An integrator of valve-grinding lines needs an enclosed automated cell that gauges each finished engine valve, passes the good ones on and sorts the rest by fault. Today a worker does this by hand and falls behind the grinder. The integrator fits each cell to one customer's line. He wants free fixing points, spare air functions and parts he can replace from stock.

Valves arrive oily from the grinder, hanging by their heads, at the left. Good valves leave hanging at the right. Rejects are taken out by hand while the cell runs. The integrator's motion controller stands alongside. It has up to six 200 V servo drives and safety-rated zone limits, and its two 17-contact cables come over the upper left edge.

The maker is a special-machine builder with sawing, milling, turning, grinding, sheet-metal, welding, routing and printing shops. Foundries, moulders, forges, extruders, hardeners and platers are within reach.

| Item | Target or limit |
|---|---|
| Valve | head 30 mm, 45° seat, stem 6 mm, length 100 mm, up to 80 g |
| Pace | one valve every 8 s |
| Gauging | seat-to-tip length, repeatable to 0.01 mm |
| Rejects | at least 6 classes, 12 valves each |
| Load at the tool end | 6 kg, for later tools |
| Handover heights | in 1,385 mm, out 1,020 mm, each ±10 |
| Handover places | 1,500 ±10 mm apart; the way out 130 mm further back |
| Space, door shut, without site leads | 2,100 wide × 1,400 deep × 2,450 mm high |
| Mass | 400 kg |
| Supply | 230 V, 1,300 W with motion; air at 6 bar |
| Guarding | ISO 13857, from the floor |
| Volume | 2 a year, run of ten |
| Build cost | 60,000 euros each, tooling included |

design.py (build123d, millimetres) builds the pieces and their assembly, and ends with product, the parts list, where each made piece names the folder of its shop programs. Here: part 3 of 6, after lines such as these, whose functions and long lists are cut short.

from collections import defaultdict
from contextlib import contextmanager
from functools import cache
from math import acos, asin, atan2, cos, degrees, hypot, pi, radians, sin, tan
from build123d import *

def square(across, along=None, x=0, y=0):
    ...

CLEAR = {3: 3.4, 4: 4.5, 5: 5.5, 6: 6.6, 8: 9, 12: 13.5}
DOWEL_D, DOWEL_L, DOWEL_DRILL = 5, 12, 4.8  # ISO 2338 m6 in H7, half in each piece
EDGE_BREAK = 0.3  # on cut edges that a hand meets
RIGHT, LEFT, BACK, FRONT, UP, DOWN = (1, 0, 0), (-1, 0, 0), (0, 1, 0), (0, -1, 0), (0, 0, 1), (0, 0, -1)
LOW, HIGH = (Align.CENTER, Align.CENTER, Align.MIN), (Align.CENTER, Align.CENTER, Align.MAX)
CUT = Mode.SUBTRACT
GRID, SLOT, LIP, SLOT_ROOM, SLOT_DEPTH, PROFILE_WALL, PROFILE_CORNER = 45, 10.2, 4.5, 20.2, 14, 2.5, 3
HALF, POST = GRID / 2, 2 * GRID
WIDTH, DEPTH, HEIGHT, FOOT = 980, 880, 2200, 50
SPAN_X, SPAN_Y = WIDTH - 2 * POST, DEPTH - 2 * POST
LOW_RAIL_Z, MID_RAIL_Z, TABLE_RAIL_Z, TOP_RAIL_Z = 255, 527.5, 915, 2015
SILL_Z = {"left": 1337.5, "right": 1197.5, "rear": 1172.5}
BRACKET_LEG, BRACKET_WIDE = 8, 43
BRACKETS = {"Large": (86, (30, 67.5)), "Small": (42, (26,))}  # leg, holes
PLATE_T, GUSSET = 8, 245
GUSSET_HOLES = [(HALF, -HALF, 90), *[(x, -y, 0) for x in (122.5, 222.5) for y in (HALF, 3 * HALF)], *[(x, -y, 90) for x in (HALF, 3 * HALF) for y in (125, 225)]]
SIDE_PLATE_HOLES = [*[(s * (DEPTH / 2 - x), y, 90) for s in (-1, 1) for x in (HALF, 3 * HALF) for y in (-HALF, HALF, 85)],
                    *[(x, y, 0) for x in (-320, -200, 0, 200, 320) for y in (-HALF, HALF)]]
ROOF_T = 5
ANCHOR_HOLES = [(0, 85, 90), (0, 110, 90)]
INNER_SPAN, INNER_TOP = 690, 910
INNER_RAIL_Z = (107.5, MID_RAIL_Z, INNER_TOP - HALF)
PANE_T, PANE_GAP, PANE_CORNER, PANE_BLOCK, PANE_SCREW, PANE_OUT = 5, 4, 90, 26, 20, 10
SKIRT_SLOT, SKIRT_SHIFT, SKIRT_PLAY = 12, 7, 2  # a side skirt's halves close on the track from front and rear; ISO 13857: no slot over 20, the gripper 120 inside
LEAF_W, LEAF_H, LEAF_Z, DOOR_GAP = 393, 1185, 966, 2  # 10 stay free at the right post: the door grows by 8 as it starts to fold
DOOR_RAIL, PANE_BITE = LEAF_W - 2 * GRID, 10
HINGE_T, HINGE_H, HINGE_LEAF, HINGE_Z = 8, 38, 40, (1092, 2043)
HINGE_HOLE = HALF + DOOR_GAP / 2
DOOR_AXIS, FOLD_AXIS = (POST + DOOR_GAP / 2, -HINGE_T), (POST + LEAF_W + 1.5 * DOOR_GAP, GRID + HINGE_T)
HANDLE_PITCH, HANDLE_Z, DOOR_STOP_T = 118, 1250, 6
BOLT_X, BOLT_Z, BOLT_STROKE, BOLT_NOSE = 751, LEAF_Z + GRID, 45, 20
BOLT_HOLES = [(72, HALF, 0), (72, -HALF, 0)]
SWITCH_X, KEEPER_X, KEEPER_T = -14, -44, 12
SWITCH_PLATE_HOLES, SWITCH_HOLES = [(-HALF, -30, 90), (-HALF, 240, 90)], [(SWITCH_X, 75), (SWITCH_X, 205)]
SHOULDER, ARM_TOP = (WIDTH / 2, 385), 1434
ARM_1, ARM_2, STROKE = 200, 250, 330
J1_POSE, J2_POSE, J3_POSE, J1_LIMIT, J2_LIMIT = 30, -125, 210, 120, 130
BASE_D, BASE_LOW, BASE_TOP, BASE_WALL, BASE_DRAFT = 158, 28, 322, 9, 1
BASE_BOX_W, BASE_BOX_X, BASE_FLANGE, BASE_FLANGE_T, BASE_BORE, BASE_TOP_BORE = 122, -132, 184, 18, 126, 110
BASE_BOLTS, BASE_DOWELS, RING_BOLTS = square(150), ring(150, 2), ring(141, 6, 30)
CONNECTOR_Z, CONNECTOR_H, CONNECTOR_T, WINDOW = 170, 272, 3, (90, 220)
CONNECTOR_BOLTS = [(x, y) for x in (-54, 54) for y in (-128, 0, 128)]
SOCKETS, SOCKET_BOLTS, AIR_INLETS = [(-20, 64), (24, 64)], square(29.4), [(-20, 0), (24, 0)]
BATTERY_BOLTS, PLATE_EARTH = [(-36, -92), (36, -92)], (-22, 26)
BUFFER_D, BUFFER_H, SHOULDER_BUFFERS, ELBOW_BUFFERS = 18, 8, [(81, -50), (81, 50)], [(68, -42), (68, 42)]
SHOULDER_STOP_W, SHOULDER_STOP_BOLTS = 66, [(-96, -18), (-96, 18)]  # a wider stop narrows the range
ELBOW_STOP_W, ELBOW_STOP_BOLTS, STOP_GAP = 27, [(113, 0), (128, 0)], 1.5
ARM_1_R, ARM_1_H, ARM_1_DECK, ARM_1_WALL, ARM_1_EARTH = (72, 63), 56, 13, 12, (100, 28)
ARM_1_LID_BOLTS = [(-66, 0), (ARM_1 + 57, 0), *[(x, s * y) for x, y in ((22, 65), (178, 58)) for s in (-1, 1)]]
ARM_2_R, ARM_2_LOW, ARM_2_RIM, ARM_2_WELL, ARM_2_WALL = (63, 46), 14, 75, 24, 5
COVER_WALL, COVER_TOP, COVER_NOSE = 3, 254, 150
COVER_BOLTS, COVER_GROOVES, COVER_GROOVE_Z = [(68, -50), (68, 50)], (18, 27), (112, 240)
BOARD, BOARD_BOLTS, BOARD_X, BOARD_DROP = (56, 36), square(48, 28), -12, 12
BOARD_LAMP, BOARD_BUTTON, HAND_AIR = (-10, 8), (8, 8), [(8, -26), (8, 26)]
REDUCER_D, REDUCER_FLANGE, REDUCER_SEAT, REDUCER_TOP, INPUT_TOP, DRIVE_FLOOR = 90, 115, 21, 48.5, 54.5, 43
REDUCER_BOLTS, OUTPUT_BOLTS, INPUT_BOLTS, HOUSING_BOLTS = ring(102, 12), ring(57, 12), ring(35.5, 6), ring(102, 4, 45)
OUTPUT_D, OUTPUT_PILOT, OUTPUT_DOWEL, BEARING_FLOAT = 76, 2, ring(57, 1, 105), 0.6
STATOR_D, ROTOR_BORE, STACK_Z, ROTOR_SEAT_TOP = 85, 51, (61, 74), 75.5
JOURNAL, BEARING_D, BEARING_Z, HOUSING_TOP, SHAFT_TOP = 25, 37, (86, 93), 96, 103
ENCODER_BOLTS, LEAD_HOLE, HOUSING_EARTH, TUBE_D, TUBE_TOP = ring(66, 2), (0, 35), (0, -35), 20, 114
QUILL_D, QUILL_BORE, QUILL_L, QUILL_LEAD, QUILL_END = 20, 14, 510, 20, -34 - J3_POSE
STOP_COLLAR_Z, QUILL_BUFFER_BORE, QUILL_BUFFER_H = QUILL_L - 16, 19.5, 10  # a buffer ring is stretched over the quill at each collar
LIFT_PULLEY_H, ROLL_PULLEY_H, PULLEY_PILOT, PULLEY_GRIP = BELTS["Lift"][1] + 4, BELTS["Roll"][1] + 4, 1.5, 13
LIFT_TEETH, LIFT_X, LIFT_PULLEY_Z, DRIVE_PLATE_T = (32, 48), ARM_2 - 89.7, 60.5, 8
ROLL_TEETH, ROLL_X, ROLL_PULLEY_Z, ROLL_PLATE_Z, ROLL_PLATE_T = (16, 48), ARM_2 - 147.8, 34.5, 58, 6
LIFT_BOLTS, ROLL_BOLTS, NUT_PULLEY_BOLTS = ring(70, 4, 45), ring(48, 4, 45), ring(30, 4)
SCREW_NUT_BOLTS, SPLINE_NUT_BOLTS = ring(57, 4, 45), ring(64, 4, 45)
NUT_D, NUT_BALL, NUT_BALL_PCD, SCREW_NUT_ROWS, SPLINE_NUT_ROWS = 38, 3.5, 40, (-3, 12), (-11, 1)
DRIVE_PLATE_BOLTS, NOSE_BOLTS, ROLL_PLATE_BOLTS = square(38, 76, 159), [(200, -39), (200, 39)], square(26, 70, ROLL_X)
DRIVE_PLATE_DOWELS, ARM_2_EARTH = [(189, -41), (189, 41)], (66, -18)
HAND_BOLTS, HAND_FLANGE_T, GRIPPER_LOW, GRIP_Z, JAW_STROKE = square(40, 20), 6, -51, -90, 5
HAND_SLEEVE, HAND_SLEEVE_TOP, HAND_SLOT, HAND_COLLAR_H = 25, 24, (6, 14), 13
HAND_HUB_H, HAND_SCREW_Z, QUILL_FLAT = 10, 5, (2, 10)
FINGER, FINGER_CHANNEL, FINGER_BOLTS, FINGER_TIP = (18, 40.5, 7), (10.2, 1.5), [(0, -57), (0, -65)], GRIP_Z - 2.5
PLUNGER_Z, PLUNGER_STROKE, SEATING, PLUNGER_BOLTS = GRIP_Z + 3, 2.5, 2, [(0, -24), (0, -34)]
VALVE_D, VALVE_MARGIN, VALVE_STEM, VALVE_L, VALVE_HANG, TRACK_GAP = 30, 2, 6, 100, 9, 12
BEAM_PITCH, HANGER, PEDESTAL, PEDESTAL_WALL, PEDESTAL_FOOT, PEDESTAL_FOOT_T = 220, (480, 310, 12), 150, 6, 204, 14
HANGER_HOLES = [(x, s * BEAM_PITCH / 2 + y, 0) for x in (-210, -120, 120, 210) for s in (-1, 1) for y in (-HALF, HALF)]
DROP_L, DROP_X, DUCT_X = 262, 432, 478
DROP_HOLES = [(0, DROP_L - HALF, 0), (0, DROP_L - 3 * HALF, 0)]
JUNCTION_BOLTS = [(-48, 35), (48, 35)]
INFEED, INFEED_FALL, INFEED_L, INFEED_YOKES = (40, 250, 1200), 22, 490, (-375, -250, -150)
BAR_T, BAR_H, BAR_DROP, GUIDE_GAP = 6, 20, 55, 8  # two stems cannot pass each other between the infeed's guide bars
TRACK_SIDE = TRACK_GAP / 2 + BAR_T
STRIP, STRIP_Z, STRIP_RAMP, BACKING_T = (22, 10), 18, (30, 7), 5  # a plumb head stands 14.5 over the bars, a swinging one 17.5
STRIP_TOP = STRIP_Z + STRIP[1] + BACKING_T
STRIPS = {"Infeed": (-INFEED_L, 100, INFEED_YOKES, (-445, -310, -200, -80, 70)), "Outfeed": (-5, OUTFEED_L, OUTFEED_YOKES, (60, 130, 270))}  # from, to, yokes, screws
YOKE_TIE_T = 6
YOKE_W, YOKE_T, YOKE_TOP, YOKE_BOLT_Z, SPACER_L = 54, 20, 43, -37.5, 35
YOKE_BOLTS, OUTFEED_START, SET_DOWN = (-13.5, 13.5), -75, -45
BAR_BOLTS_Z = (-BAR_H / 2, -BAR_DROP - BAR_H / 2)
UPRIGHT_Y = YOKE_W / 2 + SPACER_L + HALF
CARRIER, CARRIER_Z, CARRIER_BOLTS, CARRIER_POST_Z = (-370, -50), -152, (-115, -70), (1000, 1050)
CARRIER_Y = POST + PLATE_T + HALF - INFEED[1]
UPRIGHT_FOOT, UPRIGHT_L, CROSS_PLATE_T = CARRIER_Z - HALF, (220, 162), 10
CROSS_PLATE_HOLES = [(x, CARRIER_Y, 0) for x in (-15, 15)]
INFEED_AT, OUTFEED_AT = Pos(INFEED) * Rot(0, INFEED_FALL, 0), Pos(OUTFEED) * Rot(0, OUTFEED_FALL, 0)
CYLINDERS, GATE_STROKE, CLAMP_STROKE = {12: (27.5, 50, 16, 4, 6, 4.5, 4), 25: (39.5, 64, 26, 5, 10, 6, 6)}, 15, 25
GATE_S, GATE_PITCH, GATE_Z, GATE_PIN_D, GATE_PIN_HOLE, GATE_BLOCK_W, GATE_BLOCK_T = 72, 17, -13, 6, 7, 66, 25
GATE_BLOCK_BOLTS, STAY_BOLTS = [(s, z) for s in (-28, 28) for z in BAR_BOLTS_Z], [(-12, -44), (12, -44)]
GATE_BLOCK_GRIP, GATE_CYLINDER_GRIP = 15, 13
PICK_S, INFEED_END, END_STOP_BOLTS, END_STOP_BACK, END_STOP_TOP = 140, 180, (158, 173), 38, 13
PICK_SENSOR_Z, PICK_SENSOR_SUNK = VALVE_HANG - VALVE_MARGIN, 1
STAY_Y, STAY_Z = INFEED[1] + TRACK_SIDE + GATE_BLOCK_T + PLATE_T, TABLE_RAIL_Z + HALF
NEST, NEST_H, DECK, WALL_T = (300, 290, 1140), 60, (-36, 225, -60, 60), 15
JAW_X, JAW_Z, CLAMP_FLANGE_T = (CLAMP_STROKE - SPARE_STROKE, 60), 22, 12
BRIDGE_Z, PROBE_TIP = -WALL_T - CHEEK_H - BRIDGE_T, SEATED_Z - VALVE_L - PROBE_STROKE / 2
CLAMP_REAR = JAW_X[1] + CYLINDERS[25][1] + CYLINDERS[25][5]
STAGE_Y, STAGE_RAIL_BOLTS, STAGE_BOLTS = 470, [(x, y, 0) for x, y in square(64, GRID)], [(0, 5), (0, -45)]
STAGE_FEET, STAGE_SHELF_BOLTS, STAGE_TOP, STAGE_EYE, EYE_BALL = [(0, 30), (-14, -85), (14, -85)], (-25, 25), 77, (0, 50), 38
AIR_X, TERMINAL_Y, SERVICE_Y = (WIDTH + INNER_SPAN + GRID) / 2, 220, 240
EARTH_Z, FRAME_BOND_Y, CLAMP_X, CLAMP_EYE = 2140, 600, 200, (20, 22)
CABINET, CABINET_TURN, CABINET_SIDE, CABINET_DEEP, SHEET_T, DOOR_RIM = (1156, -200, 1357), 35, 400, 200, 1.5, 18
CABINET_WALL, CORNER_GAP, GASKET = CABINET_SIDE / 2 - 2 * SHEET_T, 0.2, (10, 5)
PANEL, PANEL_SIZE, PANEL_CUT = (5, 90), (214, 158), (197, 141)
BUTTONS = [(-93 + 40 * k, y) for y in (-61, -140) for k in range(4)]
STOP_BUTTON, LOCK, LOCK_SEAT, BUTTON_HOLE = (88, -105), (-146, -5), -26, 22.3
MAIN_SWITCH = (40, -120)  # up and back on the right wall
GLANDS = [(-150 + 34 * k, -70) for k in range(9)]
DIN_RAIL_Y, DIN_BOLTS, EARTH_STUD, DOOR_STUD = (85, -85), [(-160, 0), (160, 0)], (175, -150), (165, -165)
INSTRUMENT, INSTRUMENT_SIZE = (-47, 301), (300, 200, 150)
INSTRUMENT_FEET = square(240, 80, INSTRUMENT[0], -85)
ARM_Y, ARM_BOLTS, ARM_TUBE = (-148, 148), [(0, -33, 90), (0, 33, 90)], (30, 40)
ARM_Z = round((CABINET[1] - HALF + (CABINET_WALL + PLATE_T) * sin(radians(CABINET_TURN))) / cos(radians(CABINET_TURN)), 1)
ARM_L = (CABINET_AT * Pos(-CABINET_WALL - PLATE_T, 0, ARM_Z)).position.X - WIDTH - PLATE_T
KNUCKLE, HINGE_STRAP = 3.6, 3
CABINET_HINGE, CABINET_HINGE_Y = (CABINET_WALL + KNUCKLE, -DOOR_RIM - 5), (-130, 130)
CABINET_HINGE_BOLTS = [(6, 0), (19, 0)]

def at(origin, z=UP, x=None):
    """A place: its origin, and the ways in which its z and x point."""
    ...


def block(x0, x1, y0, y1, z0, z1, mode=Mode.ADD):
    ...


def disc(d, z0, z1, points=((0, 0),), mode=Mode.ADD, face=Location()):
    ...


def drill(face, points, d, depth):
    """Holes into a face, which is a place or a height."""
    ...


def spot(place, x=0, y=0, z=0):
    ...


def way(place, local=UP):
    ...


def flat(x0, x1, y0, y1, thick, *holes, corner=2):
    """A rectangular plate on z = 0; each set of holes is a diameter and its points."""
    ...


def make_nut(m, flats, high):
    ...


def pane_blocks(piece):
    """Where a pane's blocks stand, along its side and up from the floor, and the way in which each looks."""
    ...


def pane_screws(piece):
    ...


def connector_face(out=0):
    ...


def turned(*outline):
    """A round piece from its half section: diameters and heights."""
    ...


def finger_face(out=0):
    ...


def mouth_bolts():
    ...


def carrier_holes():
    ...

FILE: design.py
# ---------------------------------------------------------------- Cabinet

def tray(half, deep):
    """A square of sheet on z = 0 with its four sides bent up."""
    run = half - 2 * SHEET_T
    with BuildPart() as sheet:
        block(-run, run, -run, run, 0, SHEET_T)
        with BuildSketch(*[Plane.XZ.rotated((0, 0, 90 * k)) for k in range(4)]):
            with BuildLine():
                RadiusArc((run, 0), (half, 2 * SHEET_T), -2 * SHEET_T)
                Polyline((half, 2 * SHEET_T), (half, deep), (half - SHEET_T, deep), (half - SHEET_T, 2 * SHEET_T))
                RadiusArc((half - SHEET_T, 2 * SHEET_T), (run, SHEET_T), SHEET_T)
                Line((run, SHEET_T), (run, 0))
            make_face()
        extrude(amount=run, both=True)
        with PolarLocations(half - SHEET_T / 2, 4), Locations((0, 0, 2 * SHEET_T)):
            Box(SHEET_T, 2 * (half - SHEET_T - CORNER_GAP), deep - 2 * SHEET_T, align=LOW)  # the corners are welded; their beads are left off
        chamfer(sheet.edges().group_by(Axis.Z)[-1].filter_by(lambda e: e.length > half), EDGE_BREAK)
    return sheet.part


def make_cabinet_body():
    with BuildPart() as body:
        add(tray(CABINET_WALL, CABINET_DEEP - SHEET_T - GASKET[1]))
        drill(SHEET_T, [(x, y) for x, _ in DIN_BOLTS for y in DIN_RAIL_Y], CLEAR[5], SHEET_T)
        drill(SHEET_T, [EARTH_STUD], CLEAR[8], SHEET_T)
        drill(at((0, -CABINET_WALL, CABINET_DEEP), FRONT), GLANDS, 20.3, SHEET_T)
        disc(CLEAR[5], 0, SHEET_T, INSTRUMENT_FEET, CUT, at((0, CABINET_WALL, CABINET_DEEP), FRONT))
        drill(at((-CABINET_WALL, 0, CABINET_DEEP + ARM_Z), LEFT), [(arm + y, 0) for arm in ARM_Y for _, y, _ in ARM_BOLTS], CLEAR[8], SHEET_T)
        drill(at((CABINET_WALL, 0, CABINET_DEEP), RIGHT), [MAIN_SWITCH], BUTTON_HOLE, SHEET_T)
        drill(at((CABINET_WALL, 0, CABINET_DEEP + CABINET_HINGE[1] - 16), RIGHT), [(y - u, 0) for y in CABINET_HINGE_Y for u, _ in CABINET_HINGE_BOLTS], 5.4, SHEET_T)
    return body.part


def make_cabinet_door():
    """It lies on its face, so x runs the other way."""
    with BuildPart() as door:
        add(tray(CABINET_SIDE / 2, DOOR_RIM))
        drill(SHEET_T, [(-x, y) for x, y in (*BUTTONS, STOP_BUTTON, LOCK)], BUTTON_HOLE, SHEET_T)
        with BuildSketch():
            with Locations((-PANEL[0], PANEL[1])):
                RectangleRounded(*PANEL_CUT, 1)
        extrude(amount=SHEET_T, mode=CUT)
    return door.part


def make_door_gasket():
    """Foam 5 thick, as the body's edge presses it inside the door's rim."""
    outside = 2 * CABINET_WALL + 2
    with BuildPart() as gasket:
        Box(outside, outside, GASKET[1], align=HIGH)
        chamfer(gasket.edges().group_by(Axis.Z)[-1], 1)
        Box(outside - 2 * GASKET[0], outside - 2 * GASKET[0], GASKET[1], align=HIGH, mode=CUT)
    return gasket.part


def make_main_switch():
    with BuildPart() as switch:
        add(flat(-24, 24, -24, 24, 8, corner=4))
        disc(22, -16, 0)
    return switch.part


def make_main_switch_knob():
    with BuildPart() as knob:
        disc(36, 8, 14)
        block(-5, 5, -20, 20, 14, 32)
        drill(at((5, 12, 23), RIGHT), [(0, 0)], 7, 10)  # for a padlock
    return knob.part


def make_arm_plate():
    return flat(-22, 22, -45, 45, PLATE_T, (CLEAR[8], ARM_BOLTS), (8.5, [(0, 0)]))


def make_wall_stiffener():
    half = CABINET_WALL - SHEET_T - 0.5
    return flat(-half, half, 4 - CABINET_DEEP, -36, PLATE_T, (CLEAR[8], [(arm + y, ARM_Z) for arm in ARM_Y for _, y, _ in ARM_BOLTS]))


def make_arm_tube():
    with BuildPart() as tube:
        with BuildSketch(Plane.YZ):
            RectangleRounded(*ARM_TUBE, 5)
            RectangleRounded(ARM_TUBE[0] - 6, ARM_TUBE[1] - 6, 2, mode=CUT)
        extrude(amount=ARM_L + ARM_TUBE[0])
        split(bisect_by=Plane((ARM_L, 0, 0), z_dir=(cos(radians(CABINET_TURN)), -sin(radians(CABINET_TURN)), 0)), keep=Keep.BOTTOM)
    return tube.part


def make_lock_keeper():
    return flat(0, 22, -20, 20, 3, corner=1)


def make_lock_housing():
    with BuildPart() as lock:
        with BuildSketch():
            Ellipse(16, 38)
        extrude(amount=5)
        disc(22, -12, 0)
        disc(12.1, -14, 5, mode=CUT)
    return lock.part


def make_lock_cam():
    with BuildPart() as cam:
        disc(12, -12.05, 5.05)
        disc(16, LOCK_SEAT, -12.05)
        disc(22, 5.05, 9)
        drill(9, [(0, 0)], 9, 3)  # for a double-bit key, DIN 43668
        block(-1.5, 1.5, -8, 8, 6, 9, CUT)
        disc(3, 6, 9)
        block(-4, 4, -4, 4, LOCK_SEAT - 2.8, LOCK_SEAT)
        disc(5, LOCK_SEAT - 3, LOCK_SEAT + 8, mode=CUT)
    return cam.part


def make_lock_tongue():
    with BuildPart() as tongue:
        block(-42, 9, -9, 9, LOCK_SEAT - 3, LOCK_SEAT)
        chamfer(tongue.edges().filter_by(Axis.X).group_by(Axis.Z)[-1], 2.2)  # it rides up on the keeper and draws the door on its gasket
        block(-4.02, 4.02, -4.02, 4.02, LOCK_SEAT - 3, LOCK_SEAT, CUT)
    return tongue.part


def make_cabinet_hinge(fixed):
    with BuildPart() as half:
        if fixed:
            disc(7, -25, 0)
            disc(4, 0, 25.1)
            disc(6, 25.1, 27)
            block(-KNUCKLE, HINGE_STRAP - KNUCKLE, 0, 22, -25, 0)
            drill(at((-KNUCKLE, 16, 0), LEFT, DOWN), CABINET_HINGE_BOLTS, CLEAR[4], HINGE_STRAP)
        else:
            rim = CABINET_SIDE / 2 - CABINET_HINGE[0]
            disc(7, 0.05, 25.05)
            block(rim - SHEET_T, rim, CABINET_HINGE[1] + DOOR_RIM, 0, 0.05, 25.05)
            disc(4.06, 0, 26, mode=CUT)
    return half.part


def make_touch_panel():
    with BuildPart() as panel:
        add(flat(-PANEL_SIZE[0] / 2, PANEL_SIZE[0] / 2, -PANEL_SIZE[1] / 2, PANEL_SIZE[1] / 2, 6, corner=4))
        block(0.5 - PANEL_CUT[0] / 2, PANEL_CUT[0] / 2 - 0.5, 0.5 - PANEL_CUT[1] / 2, PANEL_CUT[1] / 2 - 0.5, -44, 0)
        block(-70, 70, -66, 66, 4, 6, CUT)
    return panel.part


def make_keypad(half_w, half_h, window, keys, key):
    with BuildPart() as pad:
        block(-half_w, half_w, -half_h, half_h, 0, 2)
        block(*window, 0, 2, CUT)
        with BuildSketch(Plane.XY.offset(2)):
            with Locations(*keys):
                RectangleRounded(key, key, 2)
        extrude(amount=1.2)
    return pad.part


def make_panel_clamp():
    with BuildPart() as frame:
        block(-PANEL_SIZE[0] / 2, PANEL_SIZE[0] / 2, -PANEL_SIZE[1] / 2, PANEL_SIZE[1] / 2, -SHEET_T - 8, -SHEET_T)
        block(0.5 - PANEL_CUT[0] / 2, PANEL_CUT[0] / 2 - 0.5, 0.5 - PANEL_CUT[1] / 2, PANEL_CUT[1] / 2 - 0.5, -44, 0, CUT)
    return frame.part


def make_button(kind="push"):
    crown = {"push": [(29, 8), (24, 9), (22, 12), (0, 13)], "turn": [(29, 8), (24, 9), (0, 9)], "stop": [(29, 14), (22, 14), (22, 22), (40, 24), (40, 32), (30, 37), (0, 39)]}[kind]
    with BuildPart() as button:
        add(turned((0, -16), (22, -16), (22, 1.5), (29, 1.5), *crown))
        if kind == "turn":
            with Locations(Location((0, 0, 9), (0, 0, 45))):
                Box(26, 6, 15, align=LOW)
    return button.part


def make_contact_block(wide=30, high=40, deep=45):
    with BuildPart() as contacts:
        Box(wide, high, deep, align=HIGH)
        drill(0, [(0, 0)], 22, 16)
    return contacts.part


def make_gland():
    with BuildPart() as gland:
        add(turned((10.2, -10), (20, -10), (20, 0), (22, 0), (22, 20), (16, 26), (10.2, 26)))
        add(make_nut(20, 24, 5))
    return gland.part


def make_din_rail():
    with BuildPart() as din:
        half = [(13.5, 0), (13.5, 6.5), (17.5, 6.5), (17.5, 7.5), (12.5, 7.5), (12.5, 1)]
        with BuildSketch(Plane.YZ):
            Polygon(*half, *[(-y, z) for y, z in half[::-1]], align=None)
        extrude(amount=170, both=True)
        drill(1, DIN_BOLTS, CLEAR[5], 1)
    return din.part


def make_din_unit(wide, high, deep, poles):
    with BuildPart() as device:
        block(-wide / 2, wide / 2, -high / 2, high / 2, 4, 0.7 * deep)
        block(-wide / 2, wide / 2, 14 - high / 2, high / 2 - 14, 4, deep)
        block(-wide, wide, -17.5, 17.5, 6.5, 7.5, CUT)
        block(-wide, wide, -15, 15, 0, 7, CUT)
        drill(0.7 * deep, [((k + 0.5) * wide / poles - wide / 2, s * (high / 2 - 7)) for k in range(poles) for s in (-1, 1)], 4.2, 6)
    return device.part


def make_instrument_case():
    w, h, deep = INSTRUMENT_SIZE
    x, y = INSTRUMENT
    with BuildPart() as case:
        block(x - w / 2, x + w / 2, y - h / 2, y + h / 2, -deep, 0)
        fillet(case.edges(), 3)
        block(x - w / 2 + 2, x + w / 2 - 2, y - h / 2 + 12, y + h / 2 - 2, 2 - deep, -3, CUT)
        block(x - 90, x + 30, y - 40, y + 40, -4, 0, CUT)
        feet = at((0, CABINET_WALL, 0), FRONT)
        disc(20, -5, 0, INSTRUMENT_FEET, face=feet)
        drill(feet, INSTRUMENT_FEET, 5, 12)
    return case.part


# ---------------------------------------------------------------- Where each copy goes, in the order of assembly

PLACES, BODIES, JOINS, ORDER = defaultdict(list), defaultdict(list, frame=[]), [], []
BENCH, OPENING = [ORDER], [[]]


def copy_of(piece, place, body="frame"):
    PLACES[piece].append(place)
    BODIES[body].append(f"{piece}-{len(PLACES[piece])}")
    return BODIES[body][-1]


def step(names, come=UP, travel=40, **more):
    moves = {"path": [[travel * v for v in come], *OPENING[-1]]} if OPENING[-1] else {"from": list(come), "travel": travel}
    BENCH[-1].append({"put": names, **moves, **more})
    return names


@contextmanager
def through(*moves):
    """What is put inside leaves its place along its axis, and then the machine by these moves."""
    OPENING.append([[100 * v for v in move] if hypot(*move) < 1.5 else list(move) for move in moves])
    yield
    OPENING.pop()


def put(piece, place, come=None, travel=40, body="frame", **more):
    return step([copy_of(piece, place, body)], come or way(place), travel, **more)[0]


def unit(parts, place, come=None, travel=40):
    """The parts of one bought unit, each with its body."""
    return step([copy_of(piece, place, body) for piece, body in parts.items()], come or way(place), travel)


@contextmanager
def aside(name, come=UP, travel=60, **more):
    """What is put inside is built on the bench and goes in as one."""
    BENCH.append([])
    with through():
        yield
    steps = BENCH.pop()
    BENCH[-1].append({"group": name, "steps": steps})
    step(["@" + name], come, travel, **more)


def screws(name, face, points=((0, 0),), body="frame", travel=0):
    return step([copy_of(name, face * Pos(p[0], p[1]), body) for p in points], way(face), travel or int(name.rpartition("x")[2]) + 2)


def slot_nuts(face, points, m=8, body="frame"):
    """Hammer nuts under the lips of a face; a point is x, y and the angle of its slot."""
    for x, y, angle in points:
        place = face * Pos(x, y, -LIP) * Rot(0, 0, angle)
        put(f"Hammer nut M{m}", place, travel=14, body=body, turn={"at": spot(place), "axis": way(place), "angle": 90})


def on_slots(piece, face, points, grip, screw="Button screw M8x20", body="frame"):
    slot_nuts(face, points, int(screw.rpartition("M")[2].partition("x")[0]), body)
    name = put(piece, face, travel=15, body=body)
    screws(screw, face * Pos(0, 0, grip), points, body)
    return name


def join(kind, first, *others):
    JOINS.extend([other, first, kind] for other in others)


def dowels(holder, face, points, body="frame"):
    """A round dowel at the first point, and a diamond pin at the second."""
    join("press", holder, put("Dowel", face * Pos(*points[0], -DOWEL_L / 2), travel=DOWEL_L, body=body))
    diamond_pin(holder, face, points[1], points[0], body)


def diamond_pin(holder, face, point, locator, body="frame"):
    """It clocks a piece about a pilot or a dowel: its lands stand square to the line between the two."""
    place = face * Pos(*point, -DOWEL_L / 2) * Rot(0, 0, degrees(atan2(point[1] - locator[1], point[0] - locator[0])))
    join("press", holder, put("Diamond pin", place, travel=DOWEL_L, body=body))


def bond(face, body="frame"):
    put("Ring terminal", face, travel=5, body=body)
    screws("Button screw M4x8", face * Pos(0, 0, 1), body=body)


def buffers(face, points, body):
    step([copy_of("Stop buffer", face * Pos(x, y), body) for x, y in points], way(face))
    screws("Button screw M8x20", face * Pos(0, 0, BUFFER_H), points, body)


def bracket(size, corner, along, up, *out):
    """A bracket in the corner between a face that looks along `up` and one that looks along `along`."""
    holes = [(h, 0, 0) for h in BRACKETS[size][1]]
    faces = at(corner, up, along), at(corner, along, up)
    with through(*out):
        for face in faces:
            slot_nuts(face, holes)
        put(f"{size} bracket", faces[0], way(faces[0], (1, 0, 1)), 2)
        for face in faces:
            screws("Button screw M8x20", face * Pos(0, 0, BRACKET_LEG), holes, travel=BRACKETS[size][0])


def rail(piece, start, along, length, high, come, sides, size="Large"):
    """A level rail between two posts, with brackets above (1) or below (-1) its ends."""
    put(piece, at(start, along), come, 100)
    for end, into in ((Vector(start), Vector(along)), (Vector(start) + Vector(along) * length, -Vector(along))):
        for s in sides:
            bracket(size, end + Vector(0, 0, s * high / 2), tuple(into), (0, 0, s), come)


def slid_rail(piece, start, along, length, travel, cores=(0,), body="frame", come=UP):
    """A rail with a core screw in each end, whose heads slide along the slots of two uprights."""
    place = at(start, along)
    with aside(f"{piece} {len(PLACES[piece]) + 1} with screws", come, travel):
        put(piece, place, body=body)
        for end in (place * Pos(0, 0, length + LIP), place * Pos(0, 0, -LIP) * Rot(180, 0, 0)):
            screws("Core screw M12x30", end, [(0, y) for y in cores], body)


def leg(piece, x, y):
    with aside(f"{piece} {len(PLACES[piece]) + 1} with foot"):
        put(piece, Pos(x, y, FOOT))
        put("Lock nut", Pos(x, y, FOOT - 10.8), DOWN)
        put("Levelling foot", Pos(x, y, 0), DOWN, 60)


def lay_inner_frame():
    pitch = INNER_SPAN + GRID
    (x0, y0), *_, (x1, y1) = corners = square(pitch, pitch, WIDTH / 2, DEPTH / 2)
    for x, y in corners:
        leg("Inner leg", x, y)
    for z in INNER_RAIL_Z:
        for start, along in (((x0 + HALF, y0, z), RIGHT), ((x0 + HALF, y1, z), RIGHT), ((x0, y0 + HALF, z), BACK), ((x1, y0 + HALF, z), BACK)):
            slid_rail("Inner rail", start, along, INNER_SPAN, INNER_TOP + GRID - z)
    for x, y, along in ((x1 - HALF, y0, LEFT), (x1 - HALF, y1, LEFT), (x0 + HALF, y1, RIGHT)):
        bracket("Large", (x, y, MID_RAIL_Z + HALF), along, UP, FRONT if y == y0 else BACK)
    for x in (x0, x1):
        on_slots("Floor bracket", at((x, y0 - HALF, 0), FRONT), ANCHOR_HOLES, 6, "Button screw M8x16")
        on_slots("Floor bracket", at((x, y1 + HALF, 0), BACK, LEFT), ANCHOR_HOLES, 6, "Button screw M8x16")


FRAME_BONDS = [at((x, FRAME_BOND_Y, z), DOWN, BACK) for x, z in ((HALF, TABLE_RAIL_Z - GRID), (WIDTH - AIR_X, INNER_TOP - GRID))]

def lay_outer_frame():
    for x, y in square(WIDTH - POST, DEPTH - POST, WIDTH / 2, DEPTH / 2):
        leg("Post", x, y)
    for y in (HALF, DEPTH - HALF):
        on_slots("Floor bracket", at((0, y, 0), LEFT, FRONT), ANCHOR_HOLES, 6, "Button screw M8x16")
    with through(UP):
        for y, out, across in ((POST, BACK, LEFT), (DEPTH - POST, FRONT, RIGHT)):
            on_slots("Floor bracket", at((WIDTH - HALF, y, 0), out, across), ANCHOR_HOLES, 6, "Button screw M8x16")
    for y, out in ((HALF, FRONT), (DEPTH - HALF, BACK)):
        rail("Long rail", (POST, y, LOW_RAIL_Z), RIGHT, SPAN_X, POST, out, (1, -1))
        rail("Long rail", (POST, y, TABLE_RAIL_Z), RIGHT, SPAN_X, POST, out, (-1,) if out == BACK else ())
    rail("Long rail", (POST, DEPTH - HALF, TOP_RAIL_Z), RIGHT, SPAN_X, POST, BACK, (-1,))
    rail("Light rail", (POST, HALF, MID_RAIL_Z), RIGHT, SPAN_X, GRID, FRONT, (-1,), "Small")
    on_slots("Left gusset", at((0, 0, TABLE_RAIL_Z + GRID), FRONT), GUSSET_HOLES, PLATE_T)
    on_slots("Right gusset", at((WIDTH, 0, TABLE_RAIL_Z + GRID), FRONT), [(-x, y, a) for x, y, a in GUSSET_HOLES], PLATE_T)
    for side, x, edge, out, across in (("left", HALF, 0, LEFT, FRONT), ("right", WIDTH - HALF, WIDTH, RIGHT, BACK)):
        for z, sides in ((LOW_RAIL_Z, (1, -1) if side == "left" else (1,)), (TABLE_RAIL_Z, (-1,)), (TOP_RAIL_Z, (-1,))):
            rail("Side rail", (x, POST, z), BACK, SPAN_Y, POST, out, sides)
        rail("Side sill", (x, POST, SILL_Z[side]), BACK, SPAN_Y, GRID, out, (-1,), "Small")
        on_slots("Side plate", at((edge, DEPTH / 2, TOP_RAIL_Z), out, across), SIDE_PLATE_HOLES, PLATE_T)
    slid_rail("Lintel", (POST, HALF, HEIGHT - HALF), RIGHT, SPAN_X, 60)
    for face in FRAME_BONDS:
        with through((0, 0, -60), LEFT):
            on_slots("Earth tag", face, [(0, 0, 0)], 2, "Button screw M8x12")


def lay_guards():
    rail("Light rail", (POST, DEPTH - HALF, SILL_Z["rear"]), RIGHT, SPAN_X, GRID, BACK, (-1,), "Small")
    for side, slots, out in (("Left", at((HALF, 0, 0), RIGHT), LEFT), ("Right", at((WIDTH - HALF, 0, 0), RIGHT), RIGHT), ("Rear", at((0, DEPTH - HALF, 0), FRONT), BACK)):
        s = 1 if out == RIGHT else -1
        for kind, shift in {"pane": 0, **({"skirt": 0, "transom": 0} if out == BACK else {"front skirt": -SKIRT_SHIFT, "rear skirt": SKIRT_SHIFT})}.items():
            piece = f"{side} {kind}"
            for u, v, du, dv in pane_blocks(piece):
                face = slots * at((u, v, 0), (du, dv, 0), (s * dv, -s * du, 0))
                with through([40 * c for c in way(face)], out):
                    on_slots("Pane block", face, [(12, 0, 0)], 8, "Cap screw M6x20")
            moves = {"path": [[0, shift, 0], [28 * c for c in out], [0, 0, 420], [500 * c for c in out]]} if shift else {"from": list(out), "travel": 40}
            ORDER.append({"put": [copy_of(piece, slots * Pos(0, 0, PANE_OUT if s > 0 else -PANE_OUT - PANE_T))], **moves})
            for u, v in pane_screws(piece):
                onward = [out] if v < TABLE_RAIL_Z + POST else [FRONT] if kind == "front skirt" else []
                with through(*[[500 * c for c in move] for move in onward]):
                    screws("Button screw M6x20", at(spot(slots, u, v, s * (PANE_OUT + PANE_T)), out), travel=35)
    put("Roof", Pos(WIDTH / 2, DEPTH / 2, HEIGHT))
    screws("Core screw M12x30", Pos(WIDTH / 2, DEPTH / 2, HEIGHT + ROOF_T), square(WIDTH - POST, DEPTH - POST))


def lay_door():
    for x in (FOLD_AXIS[0] - 70, WIDTH - POST - 70):
        on_slots("Door stop", at((x, GRID, HEIGHT - HALF), BACK, LEFT), [(-10, 0, 0), (10, 0, 0)], DOOR_STOP_T, "Button screw M6x16")
    for k, (hand, body, sill, piece, cores) in enumerate((("Left", "left leaf", GRID, "Door rail", (0,)), ("Right", "right leaf", POST, "Bolt rail", (-HALF, HALF)))):
        x = POST + DOOR_GAP + k * (LEAF_W + DOOR_GAP)
        with aside(body, FRONT, 120):
            for dx in (HALF, LEAF_W - HALF):
                put("Door stile", Pos(x + dx, HALF, LEAF_Z), body=body)
            slid_rail(piece, (x + GRID, HALF, LEAF_Z + sill / 2), RIGHT, DOOR_RAIL, 110, cores, body, DOWN)
            glass = at((x + LEAF_W / 2, HALF + PANE_T / 2, LEAF_Z + (LEAF_H - GRID + sill) / 2), FRONT)
            with aside(f"{body} glazing", UP, LEAF_H):
                put(f"{hand} door pane", glass, body=body)
                put(f"{hand} glazing strip", glass, body=body, in_place="wound")
            slid_rail("Door rail", (x + GRID, HALF, LEAF_Z + LEAF_H - HALF), RIGHT, DOOR_RAIL, 60, body=body)
            on_slots("Handle", at((x + LEAF_W - HALF, 0, HANDLE_Z), FRONT), [(0, s * HANDLE_PITCH / 2, 90) for s in (-1, 1)], 8, "Cap screw M6x20", body)
        for z in HINGE_Z:
            face = at((FOLD_AXIS[0], GRID, z), BACK) if k else at((DOOR_AXIS[0], 0, z), FRONT)
            sides = ((-HINGE_HOLE, "left leaf" if k else "frame"), (HINGE_HOLE, body))
            with through(*([(0, 60, 0), (0, 0, 1600 - z), RIGHT] if k else [])):
                for u, on in sides:
                    slot_nuts(face, [(u, 0, 90)], 6, on)
                unit({"Hinge pin leaf": sides[0][1], "Hinge eye leaf": body}, face, travel=20)
                for u, on in sides:
                    screws("Button screw M6x16", face * Pos(u, 0, HINGE_T - 3.5), body=on)
    face = at((WIDTH - GRID, 0, BOLT_Z), FRONT)
    slot_nuts(face, SWITCH_PLATE_HOLES)
    with aside("switch plate with keeper", FRONT):
        join("weld", put("Switch plate", face), put("Bolt keeper", face * at((KEEPER_X, 0, PLATE_T), RIGHT), FRONT))
    screws("Button screw M8x20", face * Pos(0, 0, PLATE_T), SWITCH_PLATE_HOLES)
    unit({"Guard switch": "frame", "Guard switch lid": "frame"}, face)
    screws("Cap screw M5x45", face * Pos(0, 0, 46), SWITCH_HOLES)
    face = at((BOLT_X, 0, BOLT_Z), FRONT)
    slot_nuts(face, BOLT_HOLES, body="right leaf")
    unit({"Bolt guide": "right leaf", "Bolt slider": "bolt"}, face, LEFT)
    screws("Button screw M8x20", face * Pos(0, 0, 8), BOLT_HOLES, "right leaf")
    for piece, x in (("Maker plate", 316), ("Rating plate", 645)):
        on_slots(piece, at((x, 0, TABLE_RAIL_Z), FRONT), [(-42, HALF, 0), (42, -HALF, 0)], 1, "Button screw M5x12")


BASE_AT = Pos(*SHOULDER, ARM_TOP) * Rot(0, 0, 90)
ARM_1_AT = BASE_AT * Rot(0, 0, J1_POSE)
ARM_2_AT = ARM_1_AT * Pos(ARM_1, 0) * Rot(0, 0, J2_POSE)
NUTS_AT = ARM_2_AT * Pos(ARM_2, 0)
HAND_AT = NUTS_AT * Pos(0, 0, QUILL_END)
USER_PLATE_AT = ARM_2_AT * Pos(BOARD_X, 0, COVER_TOP)
PLATE_BOND, ARM_1_BOND = BASE_AT * connector_face() * at((*PLATE_EARTH, 0), DOWN), ARM_1_AT * at((*ARM_1_EARTH, -ARM_1_DECK), DOWN, FRONT)
ARM_2_BOND = ARM_2_AT * at((*ARM_2_EARTH, DRIVE_FLOOR), UP, BACK)


def under(place, z):
    return place * at((0, 0, z), DOWN)


def lay_drive(joint, place, output_place, body):
    rotor = f"{joint.lower()} rotor"
    step([copy_of(f"{joint} reducer housing", place, body), copy_of(f"{joint} reducer output", output_place, "arm 1"), copy_of(f"{joint} reducer input", place, rotor)], DOWN, 70)
    screws("Cap screw M4x16", under(place, REDUCER_SEAT - 9), REDUCER_BOLTS, body)
    shaft = put("Rotor shaft", place, body=rotor)
    screws("Cap screw M3x25", place * Pos(0, 0, ROTOR_SEAT_TOP), INPUT_BOLTS, rotor)
    join("glue", shaft, put("Motor rotor", place, body=rotor))
    inner, _ = unit({"Rotor bearing inner ring": rotor, "Rotor bearing outer ring": body}, place * Pos(0, 0, BEARING_Z[0]))
    join("press", shaft, inner)  # the outer ring floats: the reducer locates the shaft
    with aside(f"{joint} motor"):
        housing = put("Motor housing", place, body=body)
        join("glue", housing, put("Motor stator", place, DOWN, body=body), put("Lead bush", place * Pos(*LEAD_HOLE, HOUSING_TOP), body=body))
    screws("Cap screw M4x16", place * Pos(0, 0, DRIVE_FLOOR + 10), HOUSING_BOLTS, body)
    join("glue", shaft, put("Encoder ring", place, body=rotor))
    put("Encoder head", place, body=body)
    screws("Cap screw M3x14", place * Pos(0, 0, HOUSING_TOP + 3), ENCODER_BOLTS, body)
    bond(place * Pos(*HOUSING_EARTH, HOUSING_TOP), body)


def lay_servo(name, face, pulley_z, shaft, hub_z):
    rotor = f"{name.lower()} rotor"
    with aside(f"{name} motor with pulley"):
        unit({f"{name} motor": "arm 2", f"{name} motor shaft": rotor}, face)
        put(f"{name} motor pulley", face * Pos(0, 0, pulley_z), DOWN, body=rotor)
        screws("Set screw M4x5", face * at((shaft / 2 + 4.5, 0, pulley_z + hub_z), RIGHT), body=rotor)


def lay_unions(face, points, body="frame"):
    step([copy_of("Bulkhead union", face * Pos(x, y), body) for x, y in points], way(face))
    step([copy_of("Bulkhead nut", face * Pos(x, y, -6), body) for x, y in points], way(face, DOWN))


def lay_nut(name, z, rows):
    place = NUTS_AT * Pos(0, 0, z)
    step([copy_of(f"{name} ring", place, "arm 2"), copy_of(name, place, name.lower()), *[copy_of("Nut bearing ball row", place * Pos(0, 0, row), "arm 2") for row in rows]], travel=80)


def lay_arm_2():
    body, deck = "arm 2", ARM_2_RIM + DRIVE_PLATE_T
    dowels(put("Arm 2", ARM_2_AT, body=body), ARM_2_AT * Pos(0, 0, ARM_2_RIM), DRIVE_PLATE_DOWELS, body)
    buffers(under(ARM_2_AT, ARM_2_LOW), ELBOW_BUFFERS[::-1], body)
    bond(ARM_2_BOND, body)
    lay_drive("Elbow", ARM_2_AT, ARM_1_AT * Pos(ARM_1, 0), body)
    lay_nut("Spline nut", ARM_2_WELL, SPLINE_NUT_ROWS)
    screws("Cap screw M4x16", NUTS_AT * Pos(0, 0, ARM_2_WELL + 6), SPLINE_NUT_BOLTS, body)
    put("Spline nut pulley", NUTS_AT * Pos(0, 0, ROLL_PULLEY_Z), body="spline nut")
    screws("Cap screw M3x16", NUTS_AT * Pos(0, 0, ROLL_PULLEY_Z + PULLEY_GRIP), NUT_PULLEY_BOLTS, "spline nut")
    seat = ROLL_PLATE_Z + ROLL_PLATE_T
    put("Roll motor plate", ARM_2_AT * Pos(0, 0, ROLL_PLATE_Z), body=body)
    lay_servo("Roll", ARM_2_AT * Pos(ROLL_X, 0, seat), ROLL_PULLEY_Z - seat, 8, ROLL_PULLEY_H + 3.5)
    screws("Cap screw M3x14", ARM_2_AT * Pos(ROLL_X, 0, seat + 8), ROLL_BOLTS, body)
    put("Roll belt", ARM_2_AT * Pos(ROLL_X, 0, ROLL_PULLEY_Z), body=body, in_place="wound")
    screws("Cap screw M4x16", ARM_2_AT * Pos(0, 0, seat), ROLL_PLATE_BOLTS, body)
    with aside("lift drive"):
        put("Drive plate", ARM_2_AT * Pos(0, 0, ARM_2_RIM), body=body)
        lay_nut("Screw nut", deck, SCREW_NUT_ROWS)
        put("Stop cap", NUTS_AT, body=body)
        screws("Cap screw M4x40", NUTS_AT * Pos(0, 0, deck + 32), SCREW_NUT_BOLTS, body)
        put("Screw nut pulley", under(NUTS_AT, LIFT_PULLEY_Z + LIFT_PULLEY_H), body="screw nut")
        screws("Cap screw M3x16", under(NUTS_AT, LIFT_PULLEY_Z), NUT_PULLEY_BOLTS, "screw nut")
        lay_servo("Lift", ARM_2_AT * Pos(LIFT_X, 0, deck), LIFT_PULLEY_Z - deck, 14, -3.5)
        step([copy_of("Nut bar", under(ARM_2_AT * Pos(LIFT_X, 0), ARM_2_RIM) * Rot(0, 0, turn), body) for turn in (0, 180)], DOWN)
        screws("Cap screw M5x22", ARM_2_AT * Pos(LIFT_X, 0, deck + 8), LIFT_BOLTS, body)
        put("Lift belt", ARM_2_AT * Pos(LIFT_X, 0, LIFT_PULLEY_Z), body=body, in_place="wound")
    screws("Cap screw M4x16", ARM_2_AT * Pos(0, 0, deck), DRIVE_PLATE_BOLTS, body)
    with aside("cover", UP, 160):
        put("Arm 2 cover", ARM_2_AT, body=body)
        with aside("user plate"):
            plate = put("User plate", USER_PLATE_AT, body=body)
            lay_unions(USER_PLATE_AT * Pos(0, 0, 3), HAND_AIR, body)
            put("Brake button", USER_PLATE_AT * Pos(*BOARD_BUTTON, 3), body=body)
            put("Brake button nut", USER_PLATE_AT * Pos(*BOARD_BUTTON, -2), DOWN, body=body)
            join("glue", plate, put("Lens", USER_PLATE_AT * Pos(*BOARD_LAMP, 3), body=body))
        board = USER_PLATE_AT * Pos(0, 0, -COVER_WALL - BOARD_DROP)
        step([copy_of("Board spacer", board * Pos(x, y), body) for x, y in BOARD_BOLTS], DOWN)
        screws("Button screw M3x10", USER_PLATE_AT * Pos(0, 0, 3), BOARD_BOLTS, body)
        put("Arm board", board * Pos(0, 0, -1.6), DOWN, body=body)
        screws("Button screw M3x6", under(board, -1.6), BOARD_BOLTS, body)
    screws("Cap screw M4x12", ARM_2_AT * Pos(0, 0, ARM_2_RIM + 4), COVER_BOLTS, body, 190)
    screws("Cap screw M4x20", ARM_2_AT * Pos(0, 0, deck + 4), NOSE_BOLTS, body, 170)


def lay_hand():
    quill = put("Quill", HAND_AT, DOWN, 310, "quill")
    for z, come in ((STOP_COLLAR_Z - QUILL_BUFFER_H, UP), (HAND_SLEEVE_TOP, DOWN)):
        join("press", quill, put("Quill buffer", HAND_AT * Pos(0, 0, z), come, body="quill"))
    join("clamp", quill, put("Stop collar", HAND_AT * Pos(0, 0, STOP_COLLAR_Z), body="quill"))
    with aside("hand", DOWN):
        flange = put("Hand flange", HAND_AT, body="quill")
        sides = (("near jaw", HAND_AT), ("far jaw", HAND_AT * Rot(0, 0, 180)))
        step([copy_of("Gripper body", HAND_AT, "quill"), *[copy_of("Gripper jaw", place, jaw) for jaw, place in sides]], DOWN)
        screws("Cap screw M4x12", HAND_AT, HAND_BOLTS, "quill")
        join("clamp", flange, put("Hand collar", HAND_AT * Pos(0, 0, HAND_SLEEVE_TOP - HAND_COLLAR_H), body="quill"))
        with aside("plunger", way(HAND_AT, FRONT)):
            put("Plunger bracket", HAND_AT * at((-5, 0, 0), RIGHT), body="quill")
            unit({"Spring plunger body": "quill", "Spring plunger pin": "plunger"}, under(HAND_AT, PLUNGER_Z))
        screws("Cap screw M4x16", HAND_AT * at((0, -23, 0), FRONT), PLUNGER_BOLTS, "quill")
        for jaw, place in sides:
            put("Finger", place * finger_face(), body=jaw)
            screws("Cap screw M3x14", place * finger_face(FINGER[2]), FINGER_BOLTS, jaw)
    screws("Set screw M5x8", HAND_AT * at((0, QUILL_D / 2 + 7, HAND_SCREW_Z), BACK), body="quill")


def lay_robot():
    for s in (-1, 1):
        y = SHOULDER[1] + s * BEAM_PITCH / 2
        put("Robot beam", at((GRID, y, TOP_RAIL_Z), RIGHT), UP, 200)
        for x, along in ((GRID, RIGHT), (WIDTH - GRID, LEFT)):
            for z in (-HALF, HALF):
                bracket("Large", (x, y + s * GRID, TOP_RAIL_Z + z), along, (0, s, 0), UP)
    top, foot = at((*SHOULDER, TOP_RAIL_Z - GRID), DOWN), Pos(*SHOULDER, ARM_TOP + BASE_TOP)
    with through((0, 0, -20), BACK):
        slot_nuts(top, HANGER_HOLES)
        with aside("pedestal", DOWN, 20):
            plate = put("Pedestal foot", BASE_AT * Pos(0, 0, BASE_TOP))
            join("weld", put("Pedestal tube", foot * Pos(0, 0, PEDESTAL_FOOT_T)), plate, put("Hanger plate", top, UP))  # fillet welds all round
            face = foot * at((-PEDESTAL / 2, 0, PEDESTAL_FOOT_T), LEFT, FRONT)
            put("Junction box", face)
            screws("Button screw M5x10", face * Pos(0, 0, 4), JUNCTION_BOLTS)
        screws("Button screw M8x25", top * Pos(0, 0, HANGER[2]), HANGER_HOLES)  # low heads clear the tubes on the raised quill
    with through(BACK), aside("robot", DOWN, 8):
        dowels(put("Robot base", BASE_AT), BASE_AT * Pos(0, 0, BASE_TOP), BASE_DOWELS)
        with aside("shoulder drive", DOWN, 120):
            put("Shoulder ring", BASE_AT)
            lay_drive("Shoulder", BASE_AT, ARM_1_AT, "frame")
        screws("Cap screw M6x30", under(BASE_AT, 8), RING_BOLTS)
        put("Shoulder stop", BASE_AT, DOWN)
        screws("Cap screw M6x30", under(BASE_AT, 8), SHOULDER_STOP_BOLTS)
        face = BASE_AT * connector_face(CONNECTOR_T)
        with aside("connector plate", way(face)):
            put("Connector plate", BASE_AT * connector_face())
            lay_unions(face, AIR_INLETS)
            put("Encoder battery", BASE_AT * connector_face(), way(face, DOWN))
            screws("Button screw M4x10", face, [*BATTERY_BOLTS, PLATE_EARTH])
            put("Ring terminal", PLATE_BOND)
            put("Nut M4", PLATE_BOND * Pos(0, 0, 1))
        screws("Button screw M4x10", face, CONNECTOR_BOLTS)
        for x, y in SOCKETS:
            put("Robot socket", face * Pos(x, y))
            screws("Button screw M3x6", face * Pos(x, y, 3), SOCKET_BOLTS)
            put("Robot plug", face * Pos(x, y))
        with aside("arm 1 with tubes", DOWN, 130):
            arm = put("Arm 1", ARM_1_AT, body="arm 1")
            for x in (0, ARM_1):
                diamond_pin(arm, ARM_1_AT * Pos(x, 0, -OUTPUT_PILOT), OUTPUT_DOWEL[0], (0, 0), "arm 1")
                join("glue", arm, put("Cable tube", ARM_1_AT * Pos(x, 0), body="arm 1"))
            buffers(ARM_1_AT, SHOULDER_BUFFERS, "arm 1")
            put("Elbow stop", ARM_1_AT, body="arm 1")
            screws("Cap screw M6x25", under(ARM_1_AT, -ARM_1_DECK), ELBOW_STOP_BOLTS, "arm 1")
            bond(ARM_1_BOND, "arm 1")
        screws("Cap screw M4x16", under(ARM_1_AT, -ARM_1_DECK), OUTPUT_BOLTS, "arm 1")
        with through(way(ARM_1_AT, RIGHT)), aside("arm 2", UP, 125):
            lay_arm_2()
        screws("Cap screw M4x16", under(ARM_1_AT * Pos(ARM_1, 0), -ARM_1_DECK), OUTPUT_BOLTS, "arm 1")
        put("Arm 1 lid", under(ARM_1_AT, -ARM_1_H), body="arm 1")
        screws("Button screw M4x10", under(ARM_1_AT, -ARM_1_H - 2), ARM_1_LID_BOLTS, "arm 1")
        lay_hand()
    for x, y in BASE_BOLTS:
        with through(BACK if x > 0 else FRONT):
            screws("Cap screw M8x30", under(BASE_AT * Pos(x, y), BASE_TOP - BASE_FLANGE_T), travel=31)
    y, z = SHOULDER[1] - BEAM_PITCH / 2 - GRID, TOP_RAIL_Z + GRID - DROP_L
    slot_nuts(at((DROP_X, y, z), FRONT), DROP_HOLES, 6)
    put("Drop profile", Pos(DROP_X, y - HALF, z), FRONT)
    screws("Cap screw M6x40", at((DROP_X, y - GRID + SLOT_DEPTH, z), FRONT), DROP_HOLES)
    on_slots("Drop duct", at((DUCT_X, y, z), FRONT), DROP_HOLES, 2, "Button screw M6x12")


PICK_AT, NEST_AT = Pos(spot(INFEED_AT, PICK_S)), Pos(NEST)
PROBE_AT = NEST_AT * Pos(0, 0, PROBE_TIP)
GATES_AT = {name: INFEED_AT * Pos(GATE_S, 0) * Rot(0, 0, turn) * at((0, -TRACK_SIDE, 0), FRONT) for name, turn in (("lower gate", 0), ("upper gate", 180))}
# Bore, place, stroke, how far it is out, and the way in which its tubes leave
AIR_AXES = {"clamp": (25, NEST_AT * at((CLAMP_REAR, 0, JAW_Z), LEFT), CLAMP_STROKE, 0, FRONT),
            **{name: (12, place * at((GATE_PITCH / 2, GATE_Z, GATE_BLOCK_T + CYLINDERS[12][1]), DOWN), GATE_STROKE, out, way(INFEED_AT, RIGHT))
               for (name, place), out in zip(GATES_AT.items(), (GATE_STROKE, 0))}}
STAGE_AT = at((0, STAGE_Y, TABLE_RAIL_Z), LEFT, FRONT)
SHELF_AT = STAGE_AT * at((0, STAGE_TOP, PLATE_T + 67), BACK)


def from_below(name, place, z, points, **more):
    screws(name, under(place, z), [(p[0], -p[1]) for p in points], **more)


def air_ports(body):
    bore, place, *_, tubes = AIR_AXES[body]
    side, length = CYLINDERS[bore][:2]
    return [at(spot(place, 0, -side / 2, z), way(place, FRONT), tubes) for z in (6, length - 6)]


def lay_cylinder(body):
    bore, place, _, out, _ = AIR_AXES[body]
    side, length = CYLINDERS[bore][:2]
    barrel, _ = step([copy_of(f"Cylinder {bore} body", place), copy_of(f"Cylinder {bore} rod", place * Pos(0, 0, out), body)], way(place))
    for turn, z in ((0, 23), (180, length - 23)):
        groove = place * Rot(0, 0, turn) * Pos(side / 2, 0, z)
        join("clamp", barrel, put("Cylinder switch", groove, way(groove, RIGHT), 8))
    step([copy_of("Flow control", port) for port in air_ports(body)], way(place, FRONT))


def lay_eye(place, target, body="frame"):
    """An optical sensor, with its head turned to the place that it watches."""
    ball = Vector(spot(place, 0, 0, EYE_BALL))
    step([copy_of("Optical sensor", place, body), copy_of("Optical sensor head", Plane(ball, z_dir=Vector(target) - ball).location, body)], way(place))


def lay_track(name, slope, bars):
    _, _, yokes, bolts = STRIPS[name]
    for (piece, gap), drop in zip(bars, (0, BAR_DROP)):
        step([copy_of(piece, slope * at((0, y, -drop), FRONT)) for y in (-gap / 2, TRACK_SIDE)], FRONT)
    with aside(f"{name} strip with backing", way(slope)):
        put(f"{name} strip", slope)
        put(f"{name} strip backing", slope * Pos(0, 0, STRIP_TOP - BACKING_T))
        screws("Button screw M4x12", slope * Pos(0, 0, STRIP_TOP), [(s, 0) for s in bolts])
    for s in yokes:
        put("Track yoke", slope * at((s, 0, 0), RIGHT), way(slope), 130)
        for side in (-1, 1):
            screws("Button screw M4x20", slope * at((s, side * YOKE_W / 2, 0), (0, side, 0), UP), [(z, 0) for z in BAR_BOLTS_Z])
    if name == "Infeed":
        put("Yoke tie", slope * Pos(0, 0, YOKE_TOP))
        screws("Cap screw M5x20", slope * Pos(0, 0, YOKE_TOP + YOKE_TIE_T), [(s, 0) for s in yokes[:2]])
        yokes = yokes[2:]
    screws("Cap screw M5x14", slope * Pos(0, 0, YOKE_TOP), [(s, 0) for s in yokes])


def bolt_track(slope, s, side, screw, grip):
    face = slope * at((s, side * YOKE_W / 2, YOKE_BOLT_Z), (0, side, 0))
    with through((0, side * 20, 0), (1 if s > 0 else -1, 0, 0)):
        put("Track spacer", face, way(slope, (s, 0, 0)), 50)
    screws(screw, face * Pos(0, 0, SPACER_L + grip), [(0, z) for z in YOKE_BOLTS], travel=100)


def lay_infeed():
    on_post, on_carrier = carrier_holes()
    behind = at((0, POST, 0), BACK)
    on_post = [(x, -z, a) for x, z, a in on_post]
    with through(LEFT):
        slot_nuts(behind, on_post)
    with aside("infeed", LEFT, 200):
        put("Track carrier", INFEED_AT * at((CARRIER[0], CARRIER_Y, CARRIER_Z), RIGHT))
        on_slots("Carrier plate", at((0, POST + PLATE_T, 0), FRONT), on_carrier, PLATE_T)
        foot = INFEED_AT * Pos(INFEED_YOKES[1], 0, UPRIGHT_FOOT)
        slot_nuts(under(foot, 0), [(x, -y, a) for x, y, a in CROSS_PLATE_HOLES])
        put("Cross plate", foot * Pos(0, 0, -CROSS_PLATE_T), way(foot, DOWN))
        from_below("Button screw M8x20", foot, -CROSS_PLATE_T, CROSS_PLATE_HOLES)
        put("Front upright", foot * Pos(0, -UPRIGHT_Y))
        put("Rear upright", foot * Pos(0, UPRIGHT_Y))
        from_below("Core screw M12x30", foot, -CROSS_PLATE_T, [(0, -UPRIGHT_Y), (0, UPRIGHT_Y)])
        with aside("infeed track", way(foot), 200):
            lay_track("Infeed", INFEED_AT, [("Infeed carrying bar", TRACK_GAP), ("Infeed guide bar", GUIDE_GAP)])
            for side in (-1, 1):
                y = side * (TRACK_SIDE + WALL_T)
                put("Mouth cheek", Pos(INFEED) * at((0, max(y, y - side * WALL_T), 0), FRONT), (0, side, 0))
                screws("Button screw M4x20", Pos(INFEED) * at((0, y, 0), (0, side, 0)), [(x, -side * z) for x, z in mouth_bolts()])
            lay_escapement()
        for side in (-1, 1):
            bolt_track(INFEED_AT, INFEED_YOKES[1], side, "Cap screw M6x80", GRID - SLOT_DEPTH)
    with through(UP, LEFT):
        screws("Button screw M8x20", behind * Pos(0, 0, PLATE_T), on_post, travel=270)
    seat, holes = at((GRID, STAY_Y, STAY_Z), RIGHT), [(BRACKETS["Small"][1][0], 0, 0)]
    with through(UP, (-200, 0, 0)):
        put("Track stay", at((0, STAY_Y, 0), FRONT), BACK, 100)
        slot_nuts(seat, holes)
        put("Small bracket", seat, travel=5)
        screws("Button screw M8x20", seat * Pos(0, 0, BRACKET_LEG), holes, travel=60)
        screws("Button screw M8x16", at((GRID, STAY_Y + BRACKET_LEG, STAY_Z), BACK), holes, travel=45)
        screws("Button screw M6x20", GATES_AT["upper gate"] * Pos(0, 0, GATE_BLOCK_T + PLATE_T), STAY_BOLTS, travel=100)


def lay_stage():
    on_slots("Stage plate", STAGE_AT, STAGE_RAIL_BOLTS, PLATE_T)
    unit({"Height stage": "frame", "Stage slide": "stage"}, STAGE_AT * Pos(0, 0, PLATE_T))
    screws("Cap screw M5x20", STAGE_AT * Pos(0, 0, PLATE_T + 13.5), STAGE_FEET)
    with aside("stage shelf", LEFT, 130):
        put("Stage cheek", STAGE_AT * Pos(0, 0, PLATE_T + 62), body="stage")
        put("Stage shelf", SHELF_AT, body="stage")
        screws("Cap screw M4x20", SHELF_AT * Pos(0, 0, 10), [(x, 0) for x in STAGE_SHELF_BOLTS], "stage")
        lay_eye(SHELF_AT * Pos(*STAGE_EYE, 10), spot(INFEED_AT, -70, 0, YOKE_BOLT_Z), "stage")  # the stems of the queue
        from_below("Cap screw M4x20", SHELF_AT, 0, [STAGE_EYE], body="stage")
    screws("Cap screw M5x20", STAGE_AT * Pos(0, 0, PLATE_T + 72), STAGE_BOLTS, "stage")


def lay_escapement():
    for gate, face in GATES_AT.items():
        _, place, _, out, _ = AIR_AXES[gate]
        _, length, pitch, _, _, shoulder, _ = CYLINDERS[12]
        with aside(f"{gate} with cylinder", way(face)):
            lay_cylinder(gate)
            put("Gate pin", place * Pos(0, 0, length + shoulder + out), body=gate)
            put("Gate block", face, way(place), 60)
            screws("Cap screw M4x20", place * Pos(0, 0, length + GATE_CYLINDER_GRIP), square(pitch), travel=40)
        screws("Cap screw M4x20", face * Pos(0, 0, GATE_BLOCK_GRIP), GATE_BLOCK_BOLTS, travel=90)
    with aside("end stop with sensor", way(INFEED_AT, RIGHT)):
        put("End stop", PICK_AT * at((0, TRACK_GAP / 2, 0), FRONT))
        put("Pick sensor", PICK_AT * at((VALVE_D / 2 + PICK_SENSOR_SUNK, 0, PICK_SENSOR_Z), RIGHT))
        put("Sensor nut", PICK_AT * at((END_STOP_BACK, 0, PICK_SENSOR_Z), RIGHT))
    screws("Button screw M4x30", INFEED_AT * at((0, -TRACK_SIDE, -BAR_H / 2), FRONT), [(s, 0) for s in END_STOP_BOLTS])
    step([copy_of("Nut M4", INFEED_AT * at((s, TRACK_SIDE, -BAR_H / 2), BACK)) for s in END_STOP_BOLTS], BACK)
